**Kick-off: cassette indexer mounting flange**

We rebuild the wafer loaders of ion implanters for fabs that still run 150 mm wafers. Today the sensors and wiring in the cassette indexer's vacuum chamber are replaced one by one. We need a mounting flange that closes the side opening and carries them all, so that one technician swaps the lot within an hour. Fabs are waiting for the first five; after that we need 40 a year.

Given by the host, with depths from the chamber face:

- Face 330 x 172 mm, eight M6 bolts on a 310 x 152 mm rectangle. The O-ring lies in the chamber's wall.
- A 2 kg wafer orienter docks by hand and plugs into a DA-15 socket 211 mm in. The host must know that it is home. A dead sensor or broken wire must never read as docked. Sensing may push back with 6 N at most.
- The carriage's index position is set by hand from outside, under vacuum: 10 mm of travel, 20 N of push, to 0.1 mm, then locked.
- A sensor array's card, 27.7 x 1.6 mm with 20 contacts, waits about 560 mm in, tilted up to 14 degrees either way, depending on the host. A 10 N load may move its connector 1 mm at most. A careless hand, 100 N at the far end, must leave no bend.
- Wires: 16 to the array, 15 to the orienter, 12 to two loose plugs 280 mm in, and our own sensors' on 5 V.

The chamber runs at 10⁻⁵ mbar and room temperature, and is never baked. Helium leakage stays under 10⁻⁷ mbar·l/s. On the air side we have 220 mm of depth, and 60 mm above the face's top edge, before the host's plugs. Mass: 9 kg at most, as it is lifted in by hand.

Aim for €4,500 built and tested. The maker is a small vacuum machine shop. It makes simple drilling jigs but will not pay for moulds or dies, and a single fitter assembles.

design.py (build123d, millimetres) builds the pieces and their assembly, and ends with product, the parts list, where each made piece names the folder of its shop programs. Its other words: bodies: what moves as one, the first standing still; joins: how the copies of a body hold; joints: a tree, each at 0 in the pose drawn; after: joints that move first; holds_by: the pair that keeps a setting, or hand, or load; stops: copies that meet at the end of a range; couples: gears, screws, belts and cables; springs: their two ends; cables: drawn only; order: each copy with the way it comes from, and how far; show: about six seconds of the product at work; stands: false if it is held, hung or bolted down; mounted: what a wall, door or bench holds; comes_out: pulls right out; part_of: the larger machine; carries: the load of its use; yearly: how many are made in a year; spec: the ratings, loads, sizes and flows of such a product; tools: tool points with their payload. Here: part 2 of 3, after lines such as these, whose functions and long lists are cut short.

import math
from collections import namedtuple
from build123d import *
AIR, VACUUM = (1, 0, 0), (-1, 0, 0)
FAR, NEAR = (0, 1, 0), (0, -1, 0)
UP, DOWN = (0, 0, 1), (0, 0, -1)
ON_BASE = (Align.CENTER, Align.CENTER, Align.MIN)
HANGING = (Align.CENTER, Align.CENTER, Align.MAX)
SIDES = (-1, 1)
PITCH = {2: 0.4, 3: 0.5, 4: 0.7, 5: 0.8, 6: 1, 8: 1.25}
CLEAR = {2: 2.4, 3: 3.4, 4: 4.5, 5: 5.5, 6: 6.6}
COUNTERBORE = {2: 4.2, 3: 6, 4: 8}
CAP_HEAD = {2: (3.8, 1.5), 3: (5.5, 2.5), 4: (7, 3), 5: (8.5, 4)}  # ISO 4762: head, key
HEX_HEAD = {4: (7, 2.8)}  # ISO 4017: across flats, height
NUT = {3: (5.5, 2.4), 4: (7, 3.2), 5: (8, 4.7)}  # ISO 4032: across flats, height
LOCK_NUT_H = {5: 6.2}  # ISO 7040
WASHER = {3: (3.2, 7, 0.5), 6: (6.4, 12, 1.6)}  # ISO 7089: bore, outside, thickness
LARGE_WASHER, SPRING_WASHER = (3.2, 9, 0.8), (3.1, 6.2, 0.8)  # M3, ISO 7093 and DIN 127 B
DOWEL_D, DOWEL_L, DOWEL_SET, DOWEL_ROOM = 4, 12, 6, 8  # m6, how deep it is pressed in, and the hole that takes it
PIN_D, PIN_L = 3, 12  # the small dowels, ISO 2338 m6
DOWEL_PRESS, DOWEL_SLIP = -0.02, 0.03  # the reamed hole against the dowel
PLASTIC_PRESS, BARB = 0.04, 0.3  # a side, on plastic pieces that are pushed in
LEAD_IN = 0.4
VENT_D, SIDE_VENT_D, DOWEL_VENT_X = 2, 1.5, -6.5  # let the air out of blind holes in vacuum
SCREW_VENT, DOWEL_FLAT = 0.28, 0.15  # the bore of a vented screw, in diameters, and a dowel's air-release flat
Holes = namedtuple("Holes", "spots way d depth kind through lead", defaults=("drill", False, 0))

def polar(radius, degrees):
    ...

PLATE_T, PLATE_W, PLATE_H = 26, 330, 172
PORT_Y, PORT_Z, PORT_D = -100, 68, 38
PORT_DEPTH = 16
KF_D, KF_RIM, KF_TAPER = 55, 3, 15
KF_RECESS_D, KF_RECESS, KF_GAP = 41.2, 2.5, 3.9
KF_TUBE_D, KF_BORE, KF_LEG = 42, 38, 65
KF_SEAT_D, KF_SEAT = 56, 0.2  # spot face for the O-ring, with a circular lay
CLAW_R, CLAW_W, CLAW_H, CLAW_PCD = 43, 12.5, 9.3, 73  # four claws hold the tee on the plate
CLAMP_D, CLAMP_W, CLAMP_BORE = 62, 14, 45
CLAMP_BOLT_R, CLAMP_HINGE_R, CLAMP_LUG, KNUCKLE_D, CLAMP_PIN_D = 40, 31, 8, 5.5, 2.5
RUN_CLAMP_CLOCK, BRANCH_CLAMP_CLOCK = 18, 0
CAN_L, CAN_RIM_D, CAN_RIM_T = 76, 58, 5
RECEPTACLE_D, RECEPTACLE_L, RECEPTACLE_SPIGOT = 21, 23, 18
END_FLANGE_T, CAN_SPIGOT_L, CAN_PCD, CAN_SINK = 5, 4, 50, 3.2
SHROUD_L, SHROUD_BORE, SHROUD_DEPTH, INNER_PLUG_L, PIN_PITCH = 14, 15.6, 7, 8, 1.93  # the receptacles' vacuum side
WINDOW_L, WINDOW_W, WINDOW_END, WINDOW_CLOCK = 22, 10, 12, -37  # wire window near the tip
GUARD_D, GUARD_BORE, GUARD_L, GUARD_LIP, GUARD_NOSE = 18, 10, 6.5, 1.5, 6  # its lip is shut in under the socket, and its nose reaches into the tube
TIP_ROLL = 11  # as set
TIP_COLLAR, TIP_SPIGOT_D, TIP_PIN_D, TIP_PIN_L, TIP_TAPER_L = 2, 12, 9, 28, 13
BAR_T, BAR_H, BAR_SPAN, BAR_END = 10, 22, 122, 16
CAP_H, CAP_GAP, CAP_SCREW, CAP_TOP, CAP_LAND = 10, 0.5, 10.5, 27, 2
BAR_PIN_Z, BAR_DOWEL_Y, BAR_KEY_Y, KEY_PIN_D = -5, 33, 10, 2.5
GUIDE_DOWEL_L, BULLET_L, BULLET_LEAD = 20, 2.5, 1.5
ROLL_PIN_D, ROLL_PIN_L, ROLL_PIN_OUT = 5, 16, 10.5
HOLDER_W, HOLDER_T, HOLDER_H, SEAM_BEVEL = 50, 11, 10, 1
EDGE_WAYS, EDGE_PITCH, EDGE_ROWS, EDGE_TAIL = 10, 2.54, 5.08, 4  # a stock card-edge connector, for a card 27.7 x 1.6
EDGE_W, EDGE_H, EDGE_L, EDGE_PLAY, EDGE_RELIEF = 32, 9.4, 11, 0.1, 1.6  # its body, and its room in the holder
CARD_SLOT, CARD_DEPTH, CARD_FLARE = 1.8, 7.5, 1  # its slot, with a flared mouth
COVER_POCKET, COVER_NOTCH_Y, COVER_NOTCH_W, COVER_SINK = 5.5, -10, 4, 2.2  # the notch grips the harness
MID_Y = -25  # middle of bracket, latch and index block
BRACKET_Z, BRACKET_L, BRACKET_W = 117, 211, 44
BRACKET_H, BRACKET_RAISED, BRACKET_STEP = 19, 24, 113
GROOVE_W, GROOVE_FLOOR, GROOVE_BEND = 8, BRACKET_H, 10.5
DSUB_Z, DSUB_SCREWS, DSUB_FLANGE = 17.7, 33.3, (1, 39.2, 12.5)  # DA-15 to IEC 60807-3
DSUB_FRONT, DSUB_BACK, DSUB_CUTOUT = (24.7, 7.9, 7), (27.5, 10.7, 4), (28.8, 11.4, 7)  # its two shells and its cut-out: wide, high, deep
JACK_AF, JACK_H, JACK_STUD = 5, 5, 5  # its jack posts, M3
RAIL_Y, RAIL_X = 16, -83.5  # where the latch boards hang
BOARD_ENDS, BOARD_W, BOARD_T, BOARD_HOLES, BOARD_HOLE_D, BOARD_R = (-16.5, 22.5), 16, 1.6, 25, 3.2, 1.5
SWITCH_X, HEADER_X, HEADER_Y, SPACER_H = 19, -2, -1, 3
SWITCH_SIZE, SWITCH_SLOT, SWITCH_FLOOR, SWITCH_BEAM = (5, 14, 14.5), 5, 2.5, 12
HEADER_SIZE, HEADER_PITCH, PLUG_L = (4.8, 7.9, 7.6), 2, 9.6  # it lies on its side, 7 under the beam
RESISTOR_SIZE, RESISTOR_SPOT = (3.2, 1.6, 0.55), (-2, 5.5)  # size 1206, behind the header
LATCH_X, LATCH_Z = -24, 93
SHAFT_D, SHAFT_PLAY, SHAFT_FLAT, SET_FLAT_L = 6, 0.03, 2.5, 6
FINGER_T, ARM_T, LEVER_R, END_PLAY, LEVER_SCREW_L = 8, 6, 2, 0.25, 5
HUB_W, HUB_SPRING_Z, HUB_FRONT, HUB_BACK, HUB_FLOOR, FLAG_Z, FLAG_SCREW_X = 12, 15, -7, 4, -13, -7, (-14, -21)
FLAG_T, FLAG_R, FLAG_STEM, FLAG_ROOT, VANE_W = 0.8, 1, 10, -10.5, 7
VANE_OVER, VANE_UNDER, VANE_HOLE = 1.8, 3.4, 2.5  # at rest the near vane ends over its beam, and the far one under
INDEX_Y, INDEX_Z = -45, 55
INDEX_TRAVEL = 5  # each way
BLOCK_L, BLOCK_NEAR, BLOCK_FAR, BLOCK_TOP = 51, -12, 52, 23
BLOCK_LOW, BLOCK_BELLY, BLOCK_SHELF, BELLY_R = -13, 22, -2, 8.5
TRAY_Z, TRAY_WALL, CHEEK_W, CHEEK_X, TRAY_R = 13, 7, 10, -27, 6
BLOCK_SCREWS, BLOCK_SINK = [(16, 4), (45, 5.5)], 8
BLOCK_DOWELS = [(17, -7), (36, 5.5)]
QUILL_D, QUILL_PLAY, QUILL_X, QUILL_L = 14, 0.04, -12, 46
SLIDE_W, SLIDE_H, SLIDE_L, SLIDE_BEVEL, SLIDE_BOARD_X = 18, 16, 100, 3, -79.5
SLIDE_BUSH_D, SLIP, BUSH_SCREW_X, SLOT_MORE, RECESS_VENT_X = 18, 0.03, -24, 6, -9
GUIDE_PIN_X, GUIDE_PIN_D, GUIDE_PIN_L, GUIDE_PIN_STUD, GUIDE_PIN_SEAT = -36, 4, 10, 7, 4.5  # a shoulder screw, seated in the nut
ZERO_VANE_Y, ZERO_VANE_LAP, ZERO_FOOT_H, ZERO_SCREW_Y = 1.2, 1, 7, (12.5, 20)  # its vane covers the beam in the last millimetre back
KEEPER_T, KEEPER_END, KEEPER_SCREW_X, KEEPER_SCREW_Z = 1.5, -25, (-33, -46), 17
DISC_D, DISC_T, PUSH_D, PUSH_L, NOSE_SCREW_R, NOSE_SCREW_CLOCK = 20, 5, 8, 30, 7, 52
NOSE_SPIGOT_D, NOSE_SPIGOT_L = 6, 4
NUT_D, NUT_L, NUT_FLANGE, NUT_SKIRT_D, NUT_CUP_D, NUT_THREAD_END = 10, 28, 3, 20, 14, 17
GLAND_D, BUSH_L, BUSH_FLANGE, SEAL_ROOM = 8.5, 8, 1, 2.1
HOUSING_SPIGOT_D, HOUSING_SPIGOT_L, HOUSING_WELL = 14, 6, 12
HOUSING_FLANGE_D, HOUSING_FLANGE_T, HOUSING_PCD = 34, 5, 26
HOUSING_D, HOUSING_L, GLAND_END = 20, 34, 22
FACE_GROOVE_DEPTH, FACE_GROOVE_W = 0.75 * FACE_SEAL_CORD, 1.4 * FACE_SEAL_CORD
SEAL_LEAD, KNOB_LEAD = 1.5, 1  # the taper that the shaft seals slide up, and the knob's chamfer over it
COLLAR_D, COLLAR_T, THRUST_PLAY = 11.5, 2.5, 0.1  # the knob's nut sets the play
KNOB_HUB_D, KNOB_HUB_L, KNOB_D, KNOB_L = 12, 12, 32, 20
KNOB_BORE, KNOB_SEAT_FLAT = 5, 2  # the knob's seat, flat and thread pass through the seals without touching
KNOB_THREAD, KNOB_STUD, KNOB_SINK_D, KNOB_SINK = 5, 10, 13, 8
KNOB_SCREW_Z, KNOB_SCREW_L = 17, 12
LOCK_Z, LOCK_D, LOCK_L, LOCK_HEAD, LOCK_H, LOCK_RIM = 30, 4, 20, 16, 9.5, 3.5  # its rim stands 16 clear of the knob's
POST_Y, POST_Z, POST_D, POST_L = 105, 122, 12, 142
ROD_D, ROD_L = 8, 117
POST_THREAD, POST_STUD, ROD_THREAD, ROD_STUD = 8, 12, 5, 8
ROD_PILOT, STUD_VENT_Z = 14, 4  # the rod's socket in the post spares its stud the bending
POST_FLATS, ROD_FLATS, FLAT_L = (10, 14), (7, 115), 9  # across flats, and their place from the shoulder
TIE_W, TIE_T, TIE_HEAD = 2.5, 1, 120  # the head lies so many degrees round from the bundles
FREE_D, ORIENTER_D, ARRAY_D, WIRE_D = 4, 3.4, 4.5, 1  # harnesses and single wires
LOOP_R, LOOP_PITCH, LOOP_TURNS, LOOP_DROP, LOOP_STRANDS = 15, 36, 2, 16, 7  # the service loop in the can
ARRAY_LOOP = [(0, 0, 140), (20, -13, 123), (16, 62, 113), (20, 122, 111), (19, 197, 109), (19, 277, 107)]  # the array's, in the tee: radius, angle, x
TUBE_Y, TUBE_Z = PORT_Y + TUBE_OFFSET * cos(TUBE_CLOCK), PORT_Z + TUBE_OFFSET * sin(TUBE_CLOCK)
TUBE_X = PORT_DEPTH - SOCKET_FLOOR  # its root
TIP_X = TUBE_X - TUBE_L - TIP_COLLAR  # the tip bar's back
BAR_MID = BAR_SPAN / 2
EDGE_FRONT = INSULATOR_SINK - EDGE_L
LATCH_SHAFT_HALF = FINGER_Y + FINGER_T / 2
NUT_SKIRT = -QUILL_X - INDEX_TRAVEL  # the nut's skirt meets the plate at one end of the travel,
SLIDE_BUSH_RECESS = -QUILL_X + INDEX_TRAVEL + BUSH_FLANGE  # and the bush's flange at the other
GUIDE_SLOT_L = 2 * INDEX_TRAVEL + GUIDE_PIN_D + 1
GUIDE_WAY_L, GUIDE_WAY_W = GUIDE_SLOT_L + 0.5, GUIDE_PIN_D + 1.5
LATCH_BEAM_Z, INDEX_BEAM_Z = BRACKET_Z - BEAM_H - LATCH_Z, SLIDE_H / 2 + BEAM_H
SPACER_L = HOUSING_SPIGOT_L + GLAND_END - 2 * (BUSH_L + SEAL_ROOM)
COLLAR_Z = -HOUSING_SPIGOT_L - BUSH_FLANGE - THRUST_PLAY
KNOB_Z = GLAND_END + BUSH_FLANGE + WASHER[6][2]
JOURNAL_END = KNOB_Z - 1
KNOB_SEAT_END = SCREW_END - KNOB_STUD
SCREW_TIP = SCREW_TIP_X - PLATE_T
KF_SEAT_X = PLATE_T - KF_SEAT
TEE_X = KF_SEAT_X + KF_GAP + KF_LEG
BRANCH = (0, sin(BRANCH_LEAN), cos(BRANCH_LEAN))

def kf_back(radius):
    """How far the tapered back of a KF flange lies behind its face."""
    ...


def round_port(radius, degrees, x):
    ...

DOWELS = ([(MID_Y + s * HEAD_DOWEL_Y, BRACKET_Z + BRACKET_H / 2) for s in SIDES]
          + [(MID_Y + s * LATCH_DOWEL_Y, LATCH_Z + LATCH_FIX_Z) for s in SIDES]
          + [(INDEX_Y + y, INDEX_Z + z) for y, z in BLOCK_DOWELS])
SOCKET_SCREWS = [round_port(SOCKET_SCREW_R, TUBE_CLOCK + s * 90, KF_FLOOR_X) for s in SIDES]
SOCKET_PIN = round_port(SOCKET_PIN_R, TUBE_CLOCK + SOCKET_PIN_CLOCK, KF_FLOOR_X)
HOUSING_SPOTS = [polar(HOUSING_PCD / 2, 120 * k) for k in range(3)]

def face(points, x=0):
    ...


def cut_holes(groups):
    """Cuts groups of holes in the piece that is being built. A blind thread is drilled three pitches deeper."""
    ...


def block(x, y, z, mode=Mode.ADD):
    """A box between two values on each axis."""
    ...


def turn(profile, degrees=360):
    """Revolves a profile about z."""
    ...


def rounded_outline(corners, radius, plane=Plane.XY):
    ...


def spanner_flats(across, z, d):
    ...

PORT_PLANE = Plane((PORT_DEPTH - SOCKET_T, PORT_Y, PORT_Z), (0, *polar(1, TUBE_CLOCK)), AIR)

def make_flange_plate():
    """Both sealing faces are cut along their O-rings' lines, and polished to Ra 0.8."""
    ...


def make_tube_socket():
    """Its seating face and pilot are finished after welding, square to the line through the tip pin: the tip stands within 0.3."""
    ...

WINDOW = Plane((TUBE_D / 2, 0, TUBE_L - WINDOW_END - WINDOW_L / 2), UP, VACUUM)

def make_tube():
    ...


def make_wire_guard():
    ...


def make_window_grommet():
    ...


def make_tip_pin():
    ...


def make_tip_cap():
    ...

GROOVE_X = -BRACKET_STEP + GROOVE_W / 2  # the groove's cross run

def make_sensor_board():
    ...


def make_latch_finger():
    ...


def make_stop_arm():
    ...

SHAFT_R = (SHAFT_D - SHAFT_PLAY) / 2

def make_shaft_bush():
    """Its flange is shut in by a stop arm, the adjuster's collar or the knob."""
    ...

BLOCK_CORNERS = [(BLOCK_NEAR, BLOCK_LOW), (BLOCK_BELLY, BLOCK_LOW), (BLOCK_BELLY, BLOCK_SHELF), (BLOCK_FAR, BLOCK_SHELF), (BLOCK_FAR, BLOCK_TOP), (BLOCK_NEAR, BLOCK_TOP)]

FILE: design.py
ZERO_SCREWS = [(y, BLOCK_TOP - ZERO_FOOT_H / 2) for y in ZERO_SCREW_Y]
INDEX_BLOCK_HOLES = {
    "bush seat": Holes([(-BLOCK_L, 0, 0)], AIR, SLIDE_BUSH_D, BLOCK_L, "ream", True),
    "fixing screws": Holes(face(BLOCK_SCREWS, -BLOCK_L), AIR, CLEAR[4], BLOCK_L, through=True),
    "screw heads": Holes(face(BLOCK_SCREWS, -BLOCK_L), AIR, COUNTERBORE[4], BLOCK_SINK, "seat"),
    "bush recess": Holes([(0, 0, 0)], VACUUM, NUT_SKIRT_D + 1, SLIDE_BUSH_RECESS, "seat"),
    "seat's mouth": Holes([(-SLIDE_BUSH_RECESS, 0, 0)], VACUUM, SLIDE_BUSH_D, LEAD_IN, "seat", lead=LEAD_IN),
    "vent": Holes([(RECESS_VENT_X, 0, TRAY_Z)], DOWN, VENT_D, TRAY_Z - NUT_SKIRT_D / 2, through=True),
    "dowel holes": Holes(face(BLOCK_DOWELS), VACUUM, DOWEL_D + DOWEL_SLIP, DOWEL_ROOM, "ream", lead=LEAD_IN),
    **{f"{side} dowel's vent": Holes([(DOWEL_VENT_X, y, under)], UP, VENT_D, z - under) for side, (y, z), under in zip(("near", "far"), BLOCK_DOWELS, (BLOCK_LOW, BLOCK_SHELF))},
    "keeper screws": Holes([(x, BLOCK_NEAR, KEEPER_SCREW_Z) for x in KEEPER_SCREW_X], FAR, 3, 5.5, "tap"),
    "vane screws": Holes(face(ZERO_SCREWS, -BLOCK_L), AIR, 3, TRAY_WALL, "tap", True),
    "bush screw": Holes([(BUSH_SCREW_X, 0, BLOCK_LOW)], UP, 3, -BLOCK_LOW - SLIDE_BUSH_D / 2 + 0.5, "tap", True),
}


def tray_outline():
    """The wire tray in the block's top, open to the plate and to both sides."""
    x, y, out = TRAY_WALL - BLOCK_L, BLOCK_NEAR + CHEEK_W, 12
    with BuildSketch() as tray:
        Polygon((x, y), (CHEEK_X, y), (CHEEK_X, BLOCK_NEAR - out), (out, BLOCK_NEAR - out), (out, BLOCK_FAR + out), (x, BLOCK_FAR + out), align=None)
        fillet(tray.vertices().sort_by_distance((x, y, 0))[0], TRAY_R)
    return tray.sketch


def block_outline():
    with BuildSketch() as outline:
        Polygon(*BLOCK_CORNERS, align=None)
        fillet(outline.vertices().sort_by_distance((BLOCK_BELLY, BLOCK_SHELF, 0))[0], BELLY_R)
    return Plane.YZ * outline.sketch


def guide_way():
    """Where the guide pin passes the block's wall."""
    with BuildSketch(Plane.XZ) as way:
        with Locations((GUIDE_PIN_X, 0)):
            SlotOverall(GUIDE_WAY_L, GUIDE_WAY_W)
    return way.sketch


def make_index_block():
    with BuildPart() as index_block:
        extrude(block_outline(), BLOCK_L, VACUUM)
        extrude(Pos(0, 0, TRAY_Z) * tray_outline(), BLOCK_TOP, UP, mode=Mode.SUBTRACT)
        extrude(guide_way(), -BLOCK_NEAR, NEAR, mode=Mode.SUBTRACT)
        cut_holes(INDEX_BLOCK_HOLES)
    return index_block.part


KEEPER_CORNERS = [(-BLOCK_L, -7), (KEEPER_END, -7), (KEEPER_END, 7), (CHEEK_X, BLOCK_TOP), (-BLOCK_L, BLOCK_TOP)]


def keeper_outline():
    with BuildSketch() as keeper:
        Polygon(*KEEPER_CORNERS, align=None)
        fillet(keeper.vertices(), 2)
        with Locations((GUIDE_PIN_X, 0)):
            SlotOverall(GUIDE_SLOT_L, GUIDE_PIN_D + 0.25, mode=Mode.SUBTRACT)
        with Locations(*[(x, KEEPER_SCREW_Z) for x in KEEPER_SCREW_X]):
            Circle(CLEAR[3] / 2, mode=Mode.SUBTRACT)
    return keeper.sketch


def make_keeper_plate():
    with BuildPart() as keeper:
        extrude(keeper_outline(), KEEPER_T, UP)
    return keeper.part


ZERO_VANE_TIP = SLIDE_BOARD_X + SWITCH_X + INDEX_TRAVEL - ZERO_VANE_LAP
ZERO_VANE_Z = (BLOCK_TOP - ZERO_FOOT_H, INDEX_BEAM_Z + VANE_OVER)
ZERO_FOOT_END, ZERO_HEEL = ZERO_SCREW_Y[1] + 4.5, ZERO_VANE_Y + FLAG_T / 2 + FLAG_R + 2


def make_zero_vane():
    """Wound right back, the slide darkens its switch on this vane: the setter counts the knob's turns from there."""
    foot, near, (low, top) = -BLOCK_L, ZERO_VANE_Y - FLAG_T / 2, ZERO_VANE_Z
    with BuildPart() as vane:
        with BuildSketch(Plane.XY.offset(low)) as section:
            Polygon((foot, ZERO_FOOT_END), (foot - FLAG_T, ZERO_FOOT_END), (foot - FLAG_T, near + FLAG_T), (ZERO_VANE_TIP, near + FLAG_T), (ZERO_VANE_TIP, near), (foot, near), align=None)
            fillet(section.vertices().sort_by_distance((foot, near, 0))[0], FLAG_R + FLAG_T)
            fillet(section.vertices().sort_by_distance((foot - FLAG_T, near + FLAG_T, 0))[0], FLAG_R)
        extrude(section.sketch, top - low, UP)
        block((foot - FLAG_T, foot), (ZERO_HEEL, ZERO_FOOT_END), (BLOCK_TOP, top), Mode.SUBTRACT)
        cut_holes({"screws": Holes(face(ZERO_SCREWS, foot), VACUUM, CLEAR[3], FLAG_T)})
    return vane.part


QUILL_R = (QUILL_D - QUILL_PLAY) / 2
QUILL_PROFILE = [(0, 0), (QUILL_R, 0, 0.5), (QUILL_R, QUILL_L), (0, QUILL_L)]
NOSE_SCREWS = [polar(s * NOSE_SCREW_R, NOSE_SCREW_CLOCK) for s in SIDES]
GUIDE_PIN_Z, NUT_VENT_Z = QUILL_X - GUIDE_PIN_X, NUT_THREAD_END + 1.5
SLIDE_HOLES = {
    "nut's seat": Holes([(0, 0, 0)], UP, NUT_D, NUT_L + 2, "ream", lead=LEAD_IN),
    "seat's vents": Holes([(0, -QUILL_R, z) for z in (NUT_VENT_Z, NUT_L + 1)], FAR, VENT_D, QUILL_R - 1, through=True),
    "nose seat's vent": Holes([(-SLIDE_H / 2, 0, SLIDE_L - NOSE_SPIGOT_L)], AIR, VENT_D, SLIDE_H / 2 - 1, through=True),
    "guide pin": Holes([(0, -QUILL_R, GUIDE_PIN_Z)], FAR, GUIDE_PIN_D + 0.05, QUILL_R - 3, "ream", True),
    "board screws": Holes([(SLIDE_H / 2, 0, QUILL_X - SLIDE_BOARD_X + s * BOARD_HOLES / 2) for s in SIDES], VACUUM, 3, 6.5, "tap"),
    "nose seat": Holes([(0, 0, SLIDE_L)], DOWN, NOSE_SPIGOT_D, NOSE_SPIGOT_L + 1, "ream", lead=LEAD_IN),
    "nose screws": Holes([(x, y, SLIDE_L) for x, y in NOSE_SCREWS], DOWN, 3, 6, "tap"),
}


def make_index_slide():
    with BuildPart() as slide:
        block((-SLIDE_H / 2, SLIDE_H / 2), (-SLIDE_W / 2, SLIDE_W / 2), (QUILL_L, SLIDE_L))
        chamfer(slide.edges().filter_by(Axis.Z).group_by(Axis.X)[-1], SLIDE_BEVEL)
        turn(QUILL_PROFILE)
        cut_holes(SLIDE_HOLES)
    return slide.part


NOSE_PROFILE = [(0, -NOSE_SPIGOT_L), (NOSE_SPIGOT_D / 2 - 0.02, -NOSE_SPIGOT_L, LEAD_IN), (NOSE_SPIGOT_D / 2 - 0.02, 0), (DISC_D / 2, 0, 0.3), (DISC_D / 2, DISC_T, 0.3),
                (PUSH_D / 2, DISC_T), (PUSH_D / 2, DISC_T + PUSH_L, 0.8), (0, DISC_T + PUSH_L)]
NOSE_HOLES = {"screws": Holes([(x, y, 0) for x, y in NOSE_SCREWS], UP, 3.2, DISC_T, through=True)}


def make_slide_nose():
    with BuildPart() as nose:
        turn(NOSE_PROFILE)
        cut_holes(NOSE_HOLES)
    return nose.part


NUT_R = (NUT_D - SLIP) / 2
NUT_PROFILE = [(0, -NUT_FLANGE), (NUT_CUP_D / 2, -NUT_FLANGE), (NUT_CUP_D / 2, -NUT_SKIRT, LEAD_IN), (NUT_SKIRT_D / 2, -NUT_SKIRT, 0.3), (NUT_SKIRT_D / 2, 0),
               (NUT_R, 0), (NUT_R, NUT_L, LEAD_IN), (0, NUT_L)]
NUT_HOLES = {
    "thread": Holes([(0, 0, -NUT_FLANGE)], UP, SHAFT_D, NUT_FLANGE + NUT_THREAD_END, "tap"),
    "vent": Holes([(0, -NUT_R, NUT_VENT_Z)], FAR, SIDE_VENT_D, NUT_R - 1, through=True),
    "guide pin's thread": Holes([(0, -NUT_R, GUIDE_PIN_Z)], FAR, 3, 2 * NUT_R, "tap", True),
    "guide pin's seat": Holes([(0, -NUT_R, GUIDE_PIN_Z)], FAR, GUIDE_PIN_D + 0.1, NUT_R - GUIDE_PIN_SEAT, "seat"),
}


def make_slide_nut():
    """It slips into the quill, and the guide pin cross-pins it. The skirt seats the spring, and takes the screw's whole force at both stops."""
    with BuildPart() as nut:
        turn(NUT_PROFILE)
        cut_holes(NUT_HOLES)
    return nut.part


# ---------------------------------------------------------------- index adjuster
HOUSING_PROFILE = [(GLAND_D / 2, -HOUSING_SPIGOT_L, LEAD_IN), (HOUSING_SPIGOT_D / 2 - 0.03, -HOUSING_SPIGOT_L, 0.5), (HOUSING_SPIGOT_D / 2 - 0.03, 0),
                   (HOUSING_FLANGE_D / 2, 0, 0.3), (HOUSING_FLANGE_D / 2, HOUSING_FLANGE_T, 0.3), (HOUSING_D / 2, HOUSING_FLANGE_T), (HOUSING_D / 2, HOUSING_L, 0.5),
                   (KNOB_HUB_D / 2 + 0.1, HOUSING_L, LEAD_IN), (KNOB_HUB_D / 2 + 0.1, GLAND_END), (GLAND_D / 2, GLAND_END, LEAD_IN)]
HOUSING_HOLES = {
    "gland": Holes([(0, 0, -HOUSING_SPIGOT_L)], UP, GLAND_D, HOUSING_SPIGOT_L + GLAND_END, "ream", True, LEAD_IN),
    "screws": Holes([(x, y, 0) for x, y in HOUSING_SPOTS], UP, CLEAR[3], HOUSING_FLANGE_T, through=True),
    "lock screw": Holes([(0, -HOUSING_D / 2, LOCK_Z)], FAR, LOCK_D, (HOUSING_D - KNOB_HUB_D) / 2 + 0.5, "tap", True),
}


def make_adjuster_housing():
    with BuildPart() as housing:
        turn(HOUSING_PROFILE)
        cut_holes(HOUSING_HOLES)
    return housing.part


def stud_corners(thread, length):
    """A threaded stud with its relief, from its tip to a shoulder at z = 0."""
    root, relief = thread / 2 - 0.75 * PITCH[thread], 2 * PITCH[thread]
    return [(0, -length), (thread / 2, -length, 0.7 * PITCH[thread]), (thread / 2, -relief), (root, -relief), (root, 0)]


KNOB_SEAT_R = (KNOB_BORE - SHAFT_PLAY) / 2
SCREW_PROFILE = [(0, SCREW_TIP), (SHAFT_R, SCREW_TIP, 0.7), (SHAFT_R, COLLAR_Z - COLLAR_T), (COLLAR_D / 2, COLLAR_Z - COLLAR_T, 0.3), (COLLAR_D / 2, COLLAR_Z, 0.3),
                 (SHAFT_R, COLLAR_Z), (SHAFT_R, JOURNAL_END), (KNOB_SEAT_R, JOURNAL_END + SEAL_LEAD), (KNOB_SEAT_R, KNOB_SEAT_END),
                 *[(r, KNOB_SEAT_END - z, *more) for r, z, *more in stud_corners(KNOB_THREAD, KNOB_STUD)[::-1]]]
KNOB_FLAT = (KNOB_Z + KNOB_SCREW_Z - SET_FLAT_L / 2, KNOB_Z + KNOB_SCREW_Z + SET_FLAT_L / 2)


def make_adjuster_shaft():
    with BuildPart() as shaft:
        turn(SCREW_PROFILE)
        block((KNOB_SEAT_FLAT, SHAFT_D), (-SHAFT_D, SHAFT_D), KNOB_FLAT, Mode.SUBTRACT)
    return shaft.part


SPACER_BORE = SHAFT_D + 0.2
SEAL_SPACER_PROFILE = [(SPACER_BORE / 2, 0), (GLAND_D / 2 - 0.05, 0, 0.2), (GLAND_D / 2 - 0.05, SPACER_L, 0.2), (SPACER_BORE / 2, SPACER_L)]


def make_seal_spacer():
    """The room between the two seals is packed with PFPE vacuum grease."""
    with BuildPart() as spacer:
        turn(SEAL_SPACER_PROFILE)
    return spacer.part


KNOB_TOP = KNOB_HUB_L + KNOB_L
KNOB_PROFILE = [(KNOB_BORE / 2, 0), (KNOB_HUB_D / 2, 0, 0.5), (KNOB_HUB_D / 2, KNOB_HUB_L), (KNOB_D / 2, KNOB_HUB_L, 1), (KNOB_D / 2, KNOB_TOP, 1),
                (KNOB_SINK_D / 2, KNOB_TOP, LEAD_IN), (KNOB_SINK_D / 2, KNOB_TOP - KNOB_SINK), (KNOB_BORE / 2, KNOB_TOP - KNOB_SINK)]
KNOB_HOLES = {
    "shaft bore": Holes([(0, 0, 0)], UP, KNOB_BORE, KNOB_TOP, "ream", True, KNOB_LEAD),
    "set screw": Holes([(KNOB_D / 2, 0, KNOB_SCREW_Z)], VACUUM, 4, (KNOB_D - KNOB_BORE) / 2 + 1, "tap", True),
}


def make_knob():
    """The rim is knurled."""
    with BuildPart() as knob:
        turn(KNOB_PROFILE)
        cut_holes(KNOB_HOLES)
    return knob.part


# ---------------------------------------------------------------- harness rod
POST_PROFILE = [*stud_corners(POST_THREAD, POST_STUD), (POST_D / 2, 0, 0.3), (POST_D / 2, POST_L, 0.8), (0, POST_L)]
ROD_PROFILE = [*stud_corners(ROD_THREAD, ROD_STUD), (ROD_D / 2, 0, 0.6), (ROD_D / 2, ROD_PILOT + ROD_L, 1.5), (0, ROD_PILOT + ROD_L)]
ROD_SEAT_Z = POST_L - ROD_PILOT
POST_HOLES = {
    "rod's socket": Holes([(0, 0, POST_L)], DOWN, ROD_D + 0.02, ROD_PILOT, "ream", lead=0.3),
    "rod thread": Holes([(0, 0, ROD_SEAT_Z)], DOWN, ROD_THREAD, ROD_STUD + 2, "tap"),
    "stud's vent": Holes([(0, 0, -POST_STUD)], UP, VENT_D, POST_STUD + STUD_VENT_Z + 1),
    "side vents": Holes([(0, POST_D / 2, z) for z in (STUD_VENT_Z, ROD_SEAT_Z - ROD_STUD - 3)], NEAR, SIDE_VENT_D, POST_D / 2),
}


def make_guide_post():
    with BuildPart() as post:
        turn(POST_PROFILE)
        spanner_flats(*POST_FLATS, POST_D)
        cut_holes(POST_HOLES)
    return post.part


def make_extension_rod():
    with BuildPart() as rod:
        turn(ROD_PROFILE)
        spanner_flats(*ROD_FLATS, ROD_D)
    return rod.part


# ---------------------------------------------------------------- feedthroughs
KF_END = [(KF_BORE / 2, KF_RECESS), (KF_RECESS_D / 2, KF_RECESS), (KF_RECESS_D / 2, 0, 0.3), (KF_D / 2, 0, 0.3), (KF_D / 2, KF_RIM), (KF_TUBE_D / 2, kf_back(KF_TUBE_D / 2))]
CAN_PROFILE = KF_END + [(KF_TUBE_D / 2, CAN_L - CAN_RIM_T), (CAN_RIM_D / 2, CAN_L - CAN_RIM_T, 1), (CAN_RIM_D / 2, CAN_L, 0.5),
                        (KF_BORE / 2 + FACE_GROOVE_W, CAN_L), (KF_BORE / 2 + FACE_GROOVE_W, CAN_L - FACE_GROOVE_DEPTH), (KF_BORE / 2, CAN_L - FACE_GROOVE_DEPTH)]
CAN_SCREWS = [polar(CAN_PCD / 2, 60 * k) for k in range(6)]
CAN_HOLES = {"screws": Holes([(x, y, CAN_L) for x, y in CAN_SCREWS], DOWN, 3, CAN_RIM_T, "tap", True)}
CAN_CAP_HOLES = {
    "screws": Holes([(x, y, CAN_RIM_T) for x, y in CAN_SCREWS], DOWN, CLEAR[3], CAN_RIM_T, through=True),
    "screw heads": Holes([(x, y, CAN_RIM_T) for x, y in CAN_SCREWS], DOWN, COUNTERBORE[3], CAN_SINK, "seat"),
}
RECEPTACLE_BORE = RECEPTACLE_SPIGOT + 0.1
CAN_CAP_PROFILE = [(RECEPTACLE_BORE / 2, -CAN_SPIGOT_L), (KF_BORE / 2 - 0.08, -CAN_SPIGOT_L, LEAD_IN), (KF_BORE / 2 - 0.08, 0), (CAN_RIM_D / 2, 0, 0.5), (CAN_RIM_D / 2, CAN_RIM_T, 0.6), (RECEPTACLE_BORE / 2, CAN_RIM_T, 0.3)]
END_FLANGE_PROFILE = [(RECEPTACLE_BORE / 2, KF_RECESS), *KF_END[1:5], (KF_D / 2 - (END_FLANGE_T - KF_RIM) / math.tan(math.radians(KF_TAPER)), END_FLANGE_T), (RECEPTACLE_BORE / 2, END_FLANGE_T, 0.3)]


def make_feedthrough_can():
    with BuildPart() as can:
        turn(CAN_PROFILE)
        cut_holes(CAN_HOLES)
    return can.part


def make_can_cap():
    """It is screwed on over an O-ring, once the harness is plugged to its receptacle in the open."""
    with BuildPart() as cap:
        turn(CAN_CAP_PROFILE)
        cut_holes(CAN_CAP_HOLES)
    return cap.part


def make_end_flange():
    with BuildPart() as flange:
        turn(END_FLANGE_PROFILE)
    return flange.part


# ---------------------------------------------------------------- bought vacuum fittings
def make_tee():
    """Run along z from one face, branch along x."""
    with BuildPart() as leg:
        turn([(0, KF_RECESS), *KF_END[1:], (KF_TUBE_D / 2, KF_LEG), (0, KF_LEG)])
    mouths = [Plane.XY, Plane((0, 0, 2 * KF_LEG), z_dir=DOWN), Plane((KF_LEG, 0, KF_LEG), FAR, VACUUM)]
    with BuildPart() as tee:
        with Locations(*mouths):
            add(leg.part)
        with Locations(*mouths):
            Cylinder(KF_BORE / 2, KF_LEG, align=ON_BASE, mode=Mode.SUBTRACT)
    return tee.part


def make_centring_ring():
    half, bore, spigot = KF_GAP / 2, KF_BORE / 2 + 0.3, KF_RECESS_D / 2 - 0.1
    with BuildPart() as ring:
        turn([(bore, -4), (spigot, -4, 0.3), (spigot, -half), (21, -half), (21, half), (spigot, half), (spigot, 4, 0.3), (bore, 4)])
    return ring.part


def make_bulkhead_clamp():
    """One claw, on +x of the flange."""
    inner, outer, flange = CLAMP_BORE / 2, KF_D / 2 + 0.2, KF_GAP - KF_SEAT
    with BuildPart() as claw:
        turn([(outer, 0), (CLAW_R, 0), (CLAW_R, CLAW_H, 0.5), (inner, CLAW_H, 1), (inner, flange + kf_back(inner)), (outer, flange + kf_back(outer))])
        block((0, CLAW_R + 1), (-CLAW_W / 2, CLAW_W / 2), (0, CLAW_H), Mode.INTERSECT)
        with Locations((CLAW_PCD / 2, 0)):
            Hole(CLEAR[5] / 2)
    return claw.part


def make_clamp_half():
    """Lug at +y, hinge knuckle at -y; two of them face each other."""
    inner, root, outer, side = CLAMP_BORE / 2, KF_D / 2 + 1, CLAMP_D / 2, CLAMP_W / 2
    lip, floor = KF_GAP / 2 + kf_back(inner), KF_GAP / 2 + kf_back(root)
    with BuildPart() as half:
        turn([(inner, -side), (outer, -side), (outer, side), (inner, side), (inner, lip), (root, floor), (root, -floor), (inner, -lip)])
        fillet(half.edges().filter_by(GeomType.CIRCLE).sort_by(SortBy.RADIUS)[-2:], 5)
        split(bisect_by=Plane.YZ.offset(1))
        block((1, CLAMP_LUG), (root + 0.5, CLAMP_BOLT_R + 5), (-5, 5))
        with Locations((0, -CLAMP_HINGE_R, 0.1)):
            Cylinder(KNUCKLE_D / 2 + 0.2, side, align=HANGING, mode=Mode.SUBTRACT)
            Cylinder(KNUCKLE_D / 2, 4.9, align=ON_BASE)
            Cylinder(CLAMP_PIN_D / 2, CLAMP_W, mode=Mode.SUBTRACT)
        cut_holes({"bolt": Holes([(0, CLAMP_BOLT_R, 0)], AIR, CLEAR[5], CLAMP_LUG)})
    return half.part


def make_clamp_pin():
    with BuildPart() as pin:
        Cylinder(CLAMP_PIN_D / 2, 10)
    return pin.part


def make_clamp_bolt():
    with BuildPart() as bolt:
        turn([(0, -26), (2.5, -26, 0.5), (2.5, 0), (4.5, 0), (4.5, 3, 1.2), (0, 3)])
    return bolt.part


def make_wing_nut():
    with BuildPart() as nut:
        Cone(5.5, 4.8, 11, align=ON_BASE)
        wings = rounded_outline([(-4, 4), (4, 4), (14, 13), (12, 20), (5, 17), (3, 11), (-3, 11), (-5, 17), (-12, 20), (-14, 13)], 1.5, Plane.XZ)
        extrude(wings, 2.5, both=True)
        Hole(2.5)
    return nut.part


def pin_field(rings, z):
    with BuildSketch(Plane.XY.offset(z)) as field:
        Circle(0.35)
        for ring in range(1, rings + 1):
            with PolarLocations(PIN_PITCH * ring, 6 * ring):
                Circle(0.35)
    return field.sketch


def receptacle(rings, key):
    r, top, floor = RECEPTACLE_D / 2, RECEPTACLE_L, SHROUD_DEPTH - SHROUD_L
    with BuildPart() as shell:
        turn([(0, floor), (SHROUD_BORE / 2, floor), (SHROUD_BORE / 2, -SHROUD_L, 0.3), (RECEPTACLE_SPIGOT / 2, -SHROUD_L, 0.3), (RECEPTACLE_SPIGOT / 2, 0), (r, 0),
              (r, top - 9), (r - 0.7, top - 8), (r - 0.7, top - 6), (r, top - 5), (r, top, 0.5), (r - 1.5, top), (r - 1.5, top - 12), (0, top - 12)])
        for angle, wide in ((0, 3), (key, 1.5)):
            with Locations(Rot(0, 0, angle)):
                block((0, r - 1), (-wide / 2, wide / 2), (top - 12, top), Mode.SUBTRACT)
                block((0, r), (-wide / 2, wide / 2), (-SHROUD_L, floor - 2), Mode.SUBTRACT)
        extrude(pin_field(rings, top - 12), 6, UP)
        extrude(pin_field(rings, floor), 5, DOWN)
    return shell.part


def inner_plug(rings, key):
    """The receptacle's mate on the vacuum side, in its frame."""
    r, nose, floor = RECEPTACLE_SPIGOT / 2, (SHROUD_BORE + PLASTIC_PRESS) / 2, SHROUD_DEPTH - SHROUD_L
    with BuildPart() as plug:
        turn([(0, -SHROUD_L - INNER_PLUG_L), (r, -SHROUD_L - INNER_PLUG_L, 1), (r, -SHROUD_L), (nose, -SHROUD_L), (nose, floor, 0.4), (0, floor)])
        for angle, wide in ((0, 2.8), (key, 1.3)):
            with Locations(Rot(0, 0, angle)):
                block((0, r - 0.3), (-wide / 2, wide / 2), (-SHROUD_L, floor - 2.5))
        extrude(pin_field(rings, floor), 6, DOWN, mode=Mode.SUBTRACT)
    return plug.part


# ---------------------------------------------------------------- bought electrical parts
def d_shape(width, height, plane):
    lean = height * math.tan(math.radians(10))
    return rounded_outline([(-width / 2 + lean, -height / 2), (width / 2 - lean, -height / 2), (width / 2, height / 2), (-width / 2, height / 2)], 2, plane)


DSUB_INSERT = (DSUB_FRONT[0] - 1, DSUB_FRONT[1] - 1)


def make_dsub_shell():
    thick, wide, high = DSUB_FLANGE
    with BuildPart() as shell:
        with BuildSketch(Plane.YZ):
            RectangleRounded(wide, high, 1)
            with GridLocations(DSUB_SCREWS, 0, 2, 1):
                Circle(1.6, mode=Mode.SUBTRACT)
        extrude(amount=-thick)
        for (wide, high, deep), way in ((DSUB_FRONT, VACUUM), (DSUB_BACK, AIR)):
            extrude(d_shape(wide, high, Plane.YZ), deep, way)
        extrude(d_shape(*DSUB_INSERT, Plane.YZ), DSUB_FRONT[2], both=True, mode=Mode.SUBTRACT)
    return shell.part


def make_dsub_insert():
    with BuildPart() as insert:
        extrude(d_shape(*DSUB_INSERT, Plane.YZ.offset(-DSUB_FRONT[2])), 13, AIR)
        with BuildSketch(Plane.YZ.offset(-DSUB_FRONT[2])):
            for z, count in ((1.42, 8), (-1.42, 7)):
                with Locations((0, z)), GridLocations(2.74, 0, count, 1):
                    Circle(0.55)
        extrude(amount=4, mode=Mode.SUBTRACT)
    return insert.part


def make_jack_post():
    with BuildPart() as post:
        turn([(0, -JACK_STUD - DSUB_FLANGE[0]), (1.5, -JACK_STUD - DSUB_FLANGE[0], 0.3), (1.5, 0), (0, 0)])
        with BuildSketch():
            RegularPolygon(JACK_AF / 2, 6, major_radius=False)
        extrude(amount=JACK_H)
        with Locations((0, 0, JACK_H)):
            Hole(1.5, JACK_H - 1)
    return post.part


def make_contact_insert():
    slot = (EDGE_WAYS + 1) * EDGE_PITCH
    mouth = Plane((EDGE_FRONT, 0, HOLDER_H), FAR, AIR)
    with BuildPart() as insert:
        with Locations(mouth):
            Box(EDGE_W, EDGE_H, EDGE_L, align=ON_BASE)
            Box(slot, CARD_SLOT, CARD_DEPTH, align=ON_BASE, mode=Mode.SUBTRACT)
        chamfer(insert.faces().sort_by(Axis.X)[0].inner_wires()[0].edges(), CARD_FLARE)
        with Locations(mouth.offset(EDGE_L)), GridLocations(EDGE_PITCH, EDGE_ROWS, EDGE_WAYS, 2):
            Box(1.4, 0.4, EDGE_TAIL, align=ON_BASE)
    return insert.part


def make_optical_switch():
    with BuildPart() as switch:
        Box(*SWITCH_SIZE, align=ON_BASE)
        with Locations((0, 0, SWITCH_FLOOR)):
            Box(SWITCH_SIZE[0], SWITCH_SLOT, SWITCH_SIZE[2], align=ON_BASE, mode=Mode.SUBTRACT)
    return switch.part


def make_header():
    with BuildPart() as header:
        Box(*HEADER_SIZE, align=ON_BASE)
        with Locations((0, 0, 1.5)):
            Box(HEADER_SIZE[0] - 1, HEADER_SIZE[1] - 1, HEADER_SIZE[2], align=ON_BASE, mode=Mode.SUBTRACT)
        block((0, HEADER_SIZE[0]), (-1, 1), (2.5, HEADER_SIZE[2]), Mode.SUBTRACT)  # keyway
    return header.part


def make_led_resistor():
    with BuildPart() as resistor:
        Box(*RESISTOR_SIZE, align=ON_BASE)
    return resistor.part


def make_sensor_plug():
    with BuildPart() as plug:
        with Locations((0, 0, 1.5)):
            Box(HEADER_SIZE[0] - 1, HEADER_SIZE[1] - 1 + PLASTIC_PRESS, PLUG_L - 1.5, align=ON_BASE)
        with Locations((0, 0, HEADER_SIZE[2])):
            Box(HEADER_SIZE[0] - 0.3, HEADER_SIZE[1], PLUG_L - HEADER_SIZE[2], align=ON_BASE)
        block((0, HEADER_SIZE[0] / 2), (-0.9, 0.9), (3, PLUG_L))  # key
    return plug.part


def free_plug(ways):
    """A housing of 2.5 mm pitch; the wires enter at z = 0."""
    with BuildPart() as plug:
        Box(2.5 * ways + 0.7, 4.1, 7.5, align=HANGING)
        Box(2.5 * ways + 2.3, 5.7, 1, align=HANGING)
        with Locations((0, 0, -7.5)), GridLocations(2.5, 0, ways, 1):
            Box(1.2, 1.2, 4, align=ON_BASE, mode=Mode.SUBTRACT)
    return plug.part


def belt(circles, grow):
    """The outline of a band drawn tight round circles (x, y, diameter), listed anticlockwise."""
    touch = []
    for (x0, y0, d0), (x1, y1, d1) in zip(circles, circles[1:] + circles[:1]):
        out = math.degrees(math.atan2(y1 - y0, x1 - x0) - math.acos((d0 - d1) / 2 / math.hypot(x1 - x0, y1 - y0)))
        touch.append([Vector(x, y) + Vector(polar(d / 2 + grow, out)) for x, y, d in ((x0, y0, d0), (x1, y1, d1))])
    with BuildSketch() as band:
        with BuildLine():
            for (start, end), (following, _) in zip(touch, touch[1:] + touch[:1]):
                Line(start, end)
                TangentArc(end, following, tangent=end - start)
        make_face()
    return band.sketch


def cable_tie(circles):
    """A closed tie with its tail cut off; the head lies on the first circle."""
    x, y, d = circles[0]
    with BuildPart() as tie:
        extrude(belt(circles, TIE_T), TIE_W / 2, both=True)
        with Locations((x + d / 2 + 1.8, y, 0)):
            Box(3.6, 4.5, 4.5)
        extrude(belt(circles, 0), 2 * TIE_W, both=True, mode=Mode.SUBTRACT)
    return tie.part

# ---------------------------------------------------------------- standard parts
def cap_screw(d, length):
    head, key = CAP_HEAD[d]
    with BuildPart() as screw:
        turn([(0, -length), (d / 2, -length, 0.12 * d), (d / 2, 0), (head / 2, 0), (head / 2, d, 0.1 * d), (0, d)])
        with BuildSketch(Plane.XY.offset(d)):
            RegularPolygon(key / 2, 6, major_radius=False)
        extrude(amount=-0.55 * d, mode=Mode.SUBTRACT)
    return screw.part


def hex_bolt(d, length):
    with BuildPart() as bolt:
        turn([(0, -length), (d / 2, -length, 0.12 * d), (d / 2, 0), (0, 0)])
        with BuildSketch():
            RegularPolygon(HEX_HEAD[d][0] / 2, 6, major_radius=False)
        extrude(amount=HEX_HEAD[d][1])
    return bolt.part


def vented(screw, d):
    with BuildPart() as part:
        add(screw)
        Hole(SCREW_VENT * d / 2)
    return part.part


def set_screw(d, length):
    with BuildPart() as screw:
        turn([(0, -length), (d / 2, -length, 0.12 * d), (d / 2, 0), (0, 0)])
        with BuildSketch():
            RegularPolygon(d / 4, 6, major_radius=False)
        extrude(amount=-0.39 * length, mode=Mode.SUBTRACT)
    return screw.part


def hex_nut(d):
    with BuildPart() as nut:
        with BuildSketch():
            RegularPolygon(NUT[d][0] / 2, 6, major_radius=False)
            Circle(d / 2, mode=Mode.SUBTRACT)
        extrude(amount=NUT[d][1])
    return nut.part


def ring(bore, outside, thickness):
    with BuildPart() as part:
        turn([(bore / 2, 0), (outside / 2, 0), (outside / 2, thickness), (bore / 2, thickness)])
    return part.part


def dowel(d, length):
    with BuildPart() as pin:
        turn([(0, 0), (d / 2, 0, d / 10), (d / 2, length, d / 10), (0, length)])
    return pin.part


def make_plate_dowel():
    with BuildPart() as pin:
        add(dowel(DOWEL_D, DOWEL_L))
        block((DOWEL_D / 2 - DOWEL_FLAT, DOWEL_D), (-DOWEL_D, DOWEL_D), (0, DOWEL_L), Mode.SUBTRACT)
    return pin.part


def make_guide_dowel():
    r = DOWEL_D / 2
    with BuildPart() as pin:
        turn([(0, 0), (r, 0, LEAD_IN), (r, GUIDE_DOWEL_L - BULLET_L), (r - BULLET_LEAD, GUIDE_DOWEL_L), (0, GUIDE_DOWEL_L)])
        fillet(pin.edges().filter_by(GeomType.CIRCLE).sort_by(Axis.Z)[-2], DOWEL_D)
    return pin.part


def make_guide_pin():
    r, top = GUIDE_PIN_D / 2, GUIDE_PIN_L + 3
    with BuildPart() as screw:
        turn([(0, -GUIDE_PIN_STUD), (1.5, -GUIDE_PIN_STUD, 0.3), (1.5, -1.5), (1.1, -1.5), (1.1, 0), (r, 0, 0.1), (r, GUIDE_PIN_L), (3.5, GUIDE_PIN_L), (3.5, top, 0.3), (0, top)])
        with BuildSketch(Plane.XY.offset(top)):
            RegularPolygon(1, 6, major_radius=False)
        extrude(amount=-1.5, mode=Mode.SUBTRACT)
    return screw.part


def o_ring(bore, cord):
    with BuildPart() as seal:
        Torus((bore + cord) / 2, cord / 2)
    return seal.part


def lock_nut(d):
    with BuildPart() as nut:
        add(hex_nut(d))
        Cylinder(0.45 * NUT[d][0], LOCK_NUT_H[d], align=ON_BASE)
        Hole(d / 2)
    return nut.part


def make_spring_washer():
    _, outside, thick = SPRING_WASHER
    with BuildPart() as washer:
        add(ring(*SPRING_WASHER))
        with Locations(Location((outside / 2, 0, thick / 2), (30, 0, 0))):  # the slanting split
            Box(outside, 0.25, 4 * thick, mode=Mode.SUBTRACT)
    return washer.part


def make_lock_screw():
    with BuildPart() as screw:
        turn([(0, -LOCK_L), (LOCK_D / 2, -LOCK_L, 0.4), (LOCK_D / 2, 0), (LOCK_D, 0), (LOCK_D, LOCK_H - LOCK_RIM),
              (LOCK_HEAD / 2, LOCK_H - LOCK_RIM, 0.4), (LOCK_HEAD / 2, LOCK_H, 0.4), (0, LOCK_H)])
        with PolarLocations(LOCK_HEAD / 2, 46):
            Box(0.6, 0.6, LOCK_H, rotation=(0, 0, 45), align=ON_BASE, mode=Mode.SUBTRACT)
    return screw.part


# ---------------------------------------------------------------- where the groups stand
def at(point, z=UP, x=None):
    return Plane(origin=point, x_dir=x, z_dir=z).location


def spot(place, x=0, y=0, z=0):
    return tuple((place * Pos(x, y, z)).position)


TUBE = at((TUBE_X, TUBE_Y, TUBE_Z), VACUUM, (0, *polar(1, WINDOW_CLOCK)))
TIP = Location((TIP_X, TUBE_Y, TUBE_Z), (-TIP_ROLL, 0, 0))
CAPS = [TIP, TIP * Pos(0, BAR_SPAN, -CAP_GAP)]  # the spare cap has nothing to clamp, and sits on the bar
CONNECTOR = TIP * Pos(0, BAR_MID, 0)
BRACKET = Pos(0, MID_Y, BRACKET_Z)
DSUB = BRACKET * Pos(-BRACKET_L, 0, DSUB_Z)
LATCH = Pos(LATCH_X, MID_Y, LATCH_Z)
END_SCREWS = [LATCH * at((0, s * (LATCH_SHAFT_HALF + LARGE_WASHER[2]), 0), (0, s, 0)) for s in SIDES]
FLAG_SCREWS = [LATCH * Pos(x, 0, FLAG_Z + FLAG_T) for x in FLAG_SCREW_X]
INDEX = Pos(0, INDEX_Y, INDEX_Z)
BUSH_SCREW = INDEX * at((BUSH_SCREW_X, 0, BLOCK_LOW), DOWN)
SLIDE = at((QUILL_X, INDEX_Y, INDEX_Z), VACUUM, UP)
ADJUSTER = at((PLATE_T, INDEX_Y, INDEX_Z), AIR, UP)
POST = at((0, POST_Y, POST_Z), VACUUM, UP)
BULKHEAD = at((KF_SEAT_X, PORT_Y, PORT_Z), AIR, BRANCH)
RUN_JOINT = at((TEE_X + KF_LEG + KF_GAP / 2, PORT_Y, PORT_Z), AIR, FAR)
BRANCH_JOINT = at((TEE_X, PORT_Y, PORT_Z), BRANCH, AIR) * Pos(0, 0, KF_LEG + KF_GAP / 2)
CAN = BRANCH_JOINT * Pos(0, 0, KF_GAP / 2)
END_FLANGE = RUN_JOINT * Pos(0, 0, KF_GAP / 2)
KF_JOINTS = [BULKHEAD * Pos(0, 0, KF_GAP / 2), BRANCH_JOINT, RUN_JOINT]
CLAMPS = [BRANCH_JOINT * Rot(0, 0, BRANCH_CLAMP_CLOCK - 90) * Rot(0, 180, 0), RUN_JOINT * Rot(0, 0, -RUN_CLAMP_CLOCK)]
RECEPTACLES = [CAN * Pos(0, 0, CAN_L + CAN_RIM_T), END_FLANGE * Pos(0, 0, END_FLANGE_T)]
BOARDS = [*[BRACKET * Pos(RAIL_X, s * RAIL_Y, -SPACER_H) * Rot(180, 0, 0) for s in SIDES], Pos(SLIDE_BOARD_X, INDEX_Y, INDEX_Z + SLIDE_H / 2 + SPACER_H)]
BOARD_SCREWS = [board * Pos(s * BOARD_HOLES / 2, 0, 0) for board in BOARDS for s in SIDES]
RAIL_SCREWS = [place * at((0, 0, -SPACER_H - BRACKET_H - WASHER[3][2]), DOWN) for place in BOARD_SCREWS[:4]]
HEADERS = [board * at((HEADER_X, HEADER_Y + HEADER_SIZE[2] / 2, BOARD_T + HEADER_SIZE[0] / 2), NEAR, UP) for board in BOARDS]
PLUG_BACK = -SHROUD_L - INNER_PLUG_L


# ---------------------------------------------------------------- harnesses: silver-plated 26 AWG in PTFE, spiral-wrapped
def cable(d, finish, corners, last_body="frame", last_corners=1):
    """A cable through corners that are rounded to three diameters; its last corners may ride on another body."""
    corners = [Vector(c) for c in corners]
    ways = [(b - a).normalized() for a, b in zip(corners, corners[1:])]
    through, radius = [["frame", corners[0], ways[0]]], 3.1 * d
    for k, (corner, before, after) in enumerate(zip(corners[1:], ways, ways[1:]), 1):
        body = last_body if k >= len(corners) - last_corners else "frame"
        half = math.radians(before.get_angle(after)) / 2
        reach = radius * math.tan(half)
        if (corner - before * reach - through[-1][1]).dot(before) > 1:
            through.append([body, corner - before * reach, before])
        through.append([body, corner + (after - before).normalized() * radius * (1 / math.cos(half) - 1), (before + after).normalized()])
        through.append([body, corner + after * reach, after])
    through.append([last_body, corners[-1], ways[-1]])
    return {"d": d, "finish": finish, "through": [[body, [round(v, 2) for v in p], [round(v, 3) for v in way]] for body, p, way in through]}


def from_can(strand, radius, degrees, out):
    """From the can's plug through the service loop, down the tee's branch and out through the wire slot, to x = out."""
    clock, top = 360 * strand / LOOP_STRANDS, PLUG_BACK - LOOP_DROP
    loop = [spot(RECEPTACLES[0], *polar(LOOP_R, clock + 60 * k), top - LOOP_PITCH * k / 6) for k in range(6 * LOOP_TURNS)]
    plug = spot(RECEPTACLES[0], *polar(LOOP_R / 3, clock - 60), PLUG_BACK)
    foot = spot(RECEPTACLES[0], *polar(LOOP_R - FREE_D / 2, clock), top - LOOP_PITCH * LOOP_TURNS - LOOP_DROP / 2)
    return [plug, *loop, foot, round_port(radius, degrees, TEE_X), round_port(radius, degrees, out)]


def beside_rod(x, d, degrees):
    y, z = polar((d + FREE_D) / 2, degrees)
    return x, POST_Y + y, POST_Z + z


def rod_tie(d, apart):
    return [(0, 0, d), *[(*polar((d + FREE_D) / 2, k * apart / 2 - TIE_HEAD), FREE_D + 0.2) for k in SIDES]]


def fan(start, way, place, ends, colours, d=WIRE_D):
    """Single wires from a bundle's end into a connector; ends are in the connector's frame, which they enter along -z."""
    return [cable(d, f"{colour} plastic", [start, Vector(start) + Vector(way).normalized() * 4, spot(place, x, y, 4), spot(place, x, y, 0)])
            for (x, y), colour in zip(ends, colours)]


def sensor_lead(corners, header, signal, body="frame"):
    """Plus, signal and return side by side, into the three ways of a board's plug."""
    return [cable(WIRE_D, f"{colour} plastic", [*[Vector(c) + Vector(1, 1, 1) * 0.65 * k for c in corners], *[spot(header, 0, k * HEADER_PITCH, PLUG_L + z) for z in (6 + k * WIRE_D, 0)]], body, 2)
            for k, colour in ((1, "red"), (0, signal), (-1, "blue"))]


POST_TIES, ROD_TIES, TIE_CLOCK, POST_APART, ROD_APART = (-29, -128), (-169, -236), (140, 160), 31, 42
BUNDLE_TIES = [at((-13, 74.5, 94.5), (0, 3, 4), (-4, -4, 3)), at((-38, -45.5, 94), (0, -1, 6), (-9, -6, -1))]  # round two harnesses
PORT_TIE = at((-15, -99.5, 55.5), (0, 5, -2), (-20, 1, 2.5))  # round all that leaves the port
WRAP = "white plastic"
PLUGS = [Location((-278, 90, 95), (0, -4, 0)), Location((-294, 100, 108), (0, -4, 0))]
FORKS = [(-287, 92, 116), (-304, 101, 124)]  # where the two free bundles open into single wires
SOCKET_BACK = DSUB * at((6, 0, 0), AIR, FAR)
GROOVE_Z = BRACKET_Z + GROOVE_FLOOR + ORIENTER_D / 2 + 0.1


def along_rod(side):
    return [beside_rod(x, d, clock + side * apart / 2) for x, d, clock, apart in (
        (-14, POST_D, TIE_CLOCK[0], POST_APART), (-146, POST_D, TIE_CLOCK[0], POST_APART), (-162, ROD_D, TIE_CLOCK[1], ROD_APART), (-252, ROD_D, TIE_CLOCK[1], ROD_APART))]


def along_bracket(side):
    y, z = MID_Y - side * 1.8, side * 1.8
    return [(-39 - z, -50, 119 + z), (-78, -50, 123 + z), (GROOVE_X - z, -54.5 - z, GROOVE_Z + 1), (GROOVE_X - z, y, GROOVE_Z), (-180, y, GROOVE_Z), spot(SOCKET_BACK, -z)]


def to_latch_board(k, x, y):
    _, beside, high = spot(HEADERS[k], z=PLUG_L + 6)
    return [(x, -66, 71.8), (x, y, 71.8), (-39, y, 71.8), (-39, y, 104), (-50, beside, high)]


# Supply: 5 V, fused in the host tool, through the can's receptacle; 19 mA for each of the three sensor boards, set by its LED's resistor, on its three-wire lead.
# A board sources its output, into the host's 10k to earth, only while light crosses its slot: a dead LED, a coated window or an open wire reads low.
# The unit has no motor. The host's stop circuit wants latch board 1 (home) high and latch board 2 (at rest) low, and both changed since the last docking.
# The index board goes low on the host carriage's vane, which comes in over the header, and on the zero vane.
# The array's 14 channels, supply and return run from the end flange's receptacle through the tube to the contact insert.
# The orienter's 15 wires (24 V, fused in the host at 1 A) end at the DA-15 socket, and the free harness's 12 at its two plugs. The plate is earthed by its bolts.
# Each receptacle has a keyed plug on its vacuum side, and a service loop that lets the plug be drawn out into the open.
CABLES = [
    cable(ARRAY_D, WRAP, [spot(RECEPTACLES[1], z=PLUG_BACK), *[round_port(*corner) for corner in ARRAY_LOOP], round_port(12, -33, TEE_X), (50, TUBE_Y, TUBE_Z), spot(TIP, 32),
                          spot(TIP, 5.7, 27, -13), spot(CONNECTOR, 5.7, COVER_NOTCH_Y, -14), spot(CONNECTOR, 5.7, COVER_NOTCH_Y, HOLDER_H - EDGE_ROWS / 2)], "tip", 3),
    cable(FREE_D, WRAP, [*from_can(1, 13.8, 190, -23), (-23, -92, 50), (-8.3, -69, 81.5), (-8.3, 40, 81.5), (-14, 66, 86), *along_rod(1), (-276, 95, 126), FORKS[0]]),
    cable(FREE_D, WRAP, [*from_can(3, 13.8, 212, -18), (-18, -90, 49), (-3.5, -69, 81.5), (-3.5, 43, 81.5), (-11, 70, 85), *along_rod(-1), (-298, 102, 133), FORKS[1]]),
    cable(ORIENTER_D, WRAP, [*from_can(0, 13.8, 236, -15), (-15, -86, 48), (-8.3, -68, 76.5), (-8.3, -44, 76), (-39, -44, 74), *along_bracket(1)]),
    cable(ORIENTER_D, WRAP, [*from_can(5, 13.8, 255, -11), (-11, -84, 48), (-3.5, -68, 76.5), (-3.5, -40, 76), (-36, -40, 76), *along_bracket(-1)]),
    *sensor_lead([*from_can(2, 9, 195, -26), (-26, -94, 50), (-9, -76, 62), *to_latch_board(0, -9, -37)], HEADERS[0], "purple"),
    *sensor_lead([*from_can(4, 9, 225, -21), (-21, -94, 48), (-6, -76, 60), *to_latch_board(1, -6, -12)], HEADERS[1], "light blue"),
    *sensor_lead([*from_can(6, 9, 255, -9), (-9, -86, 54), (-3, -68, 71.8), (-3, -34, 70), (-34, -34, 70), (-42, -48, 81.5), (-52, -57, 82), (-58, -61, 68), (-68, -60, 76)], HEADERS[2], "white", "slide"),
    *fan(FORKS[0], (-0.3, -0.1, -1), PLUGS[0], [(2.5 * k - 8.75, 0) for k in range(8)], ("black", "green", "white", "red", "blue", "red", "white", "green")),
    *fan(FORKS[1], (-0.3, 0, -1), PLUGS[1], [(2.5 * k - 3.75, 0) for k in range(4)], ("black", "red", "yellow", "white")),
    *fan((-168, MID_Y, GROOVE_Z + 2.5), (-1, 0, 0.2), SOCKET_BACK, [(2.74 * k - 8.22, 1.4) for k in range(7)], ("orange", "black", "green", "blue", "yellow", "red", "purple")),
]

if __name__ == "__main__":
    shaft_bush, board_washer, end_washer, spring_washer = make_shaft_bush(), ring(*WASHER[3]), ring(*LARGE_WASHER), make_spring_washer()
    finger, stop_arm, tip_cap, board = make_latch_finger(), make_stop_arm(), make_tip_cap(), make_sensor_board()
    switch, header, sensor_plug, spacer = make_optical_switch(), make_header(), make_sensor_plug(), ring(3.2, 6, SPACER_H)
    resistor = make_led_resistor()
    centring_ring, flange_seal, shaft_seal = make_centring_ring(), o_ring(42, 5), o_ring(SHAFT_D, 1.5)
    claw, clamp_half, clamp_pin, clamp_bolt, wing_nut = make_bulkhead_clamp(), make_clamp_half(), make_clamp_pin(), make_clamp_bolt(), make_wing_nut()
    stop_screw, jack_post, small_dowel = vented(hex_bolt(4, 16), 4), make_jack_post(), dowel(PIN_D, PIN_L)
    m2x12, m5x40 = vented(cap_screw(2, 12), 2), vented(cap_screw(5, 40), 5)
    m3x6, m3x10, m3x16, m3x30 = (vented(cap_screw(3, length), 3) for length in (6, 10, 16, 30))
    m4x16, m4x35, m4x50 = (vented(cap_screw(4, length), 4) for length in (16, 35, 50))
    can_screw, housing_screw, claw_screw = cap_screw(3, 6), cap_screw(3, 10), cap_screw(5, 20)
    m3_nut, m4_nut, lever_screw = hex_nut(3), hex_nut(4), set_screw(3, LEVER_SCREW_L)
    plate_dowel, guide_dowel, key_pin = make_plate_dowel(), make_guide_dowel(), dowel(KEY_PIN_D, 16)
    post_tie, thin_tie = cable_tie(rod_tie(POST_D, POST_APART)), cable_tie(rod_tie(ROD_D, ROD_APART))
    bundle_tie = cable_tie([(s * FREE_D / 2, 0, FREE_D) for s in SIDES[::-1]])

    assembly = Compound(children=[
        Location() * make_flange_plate(),  # Flange plate-1
        *[at((DOWEL_SET, y, z), VACUUM) * plate_dowel for y, z in DOWELS],  # Plate dowel
        PORT_PLANE.location * make_tube_socket(),  # Tube socket-1
        at((PORT_DEPTH - PIN_L / 2, *SOCKET_PIN[1:]), AIR) * small_dowel,  # Socket dowel-1
        *[at(p, AIR) * m4x16 for p in SOCKET_SCREWS],  # Socket screw
        TUBE * make_tube(),  # Tube-1
        TUBE * WINDOW.location * make_window_grommet(),  # Window grommet-1
        at((PORT_DEPTH + GUARD_LIP, TUBE_Y, TUBE_Z), AIR) * make_wire_guard(),  # Wire guard-1
        at((TIP_X + TIP_COLLAR, TUBE_Y, TUBE_Z), VACUUM, DOWN) * make_tip_pin(),  # Tip pin-1
        Pos(TIP_X - BAR_T / 2, TUBE_Y, TUBE_Z - ROLL_PIN_OUT) * dowel(ROLL_PIN_D, ROLL_PIN_L),  # Roll stop pin-1
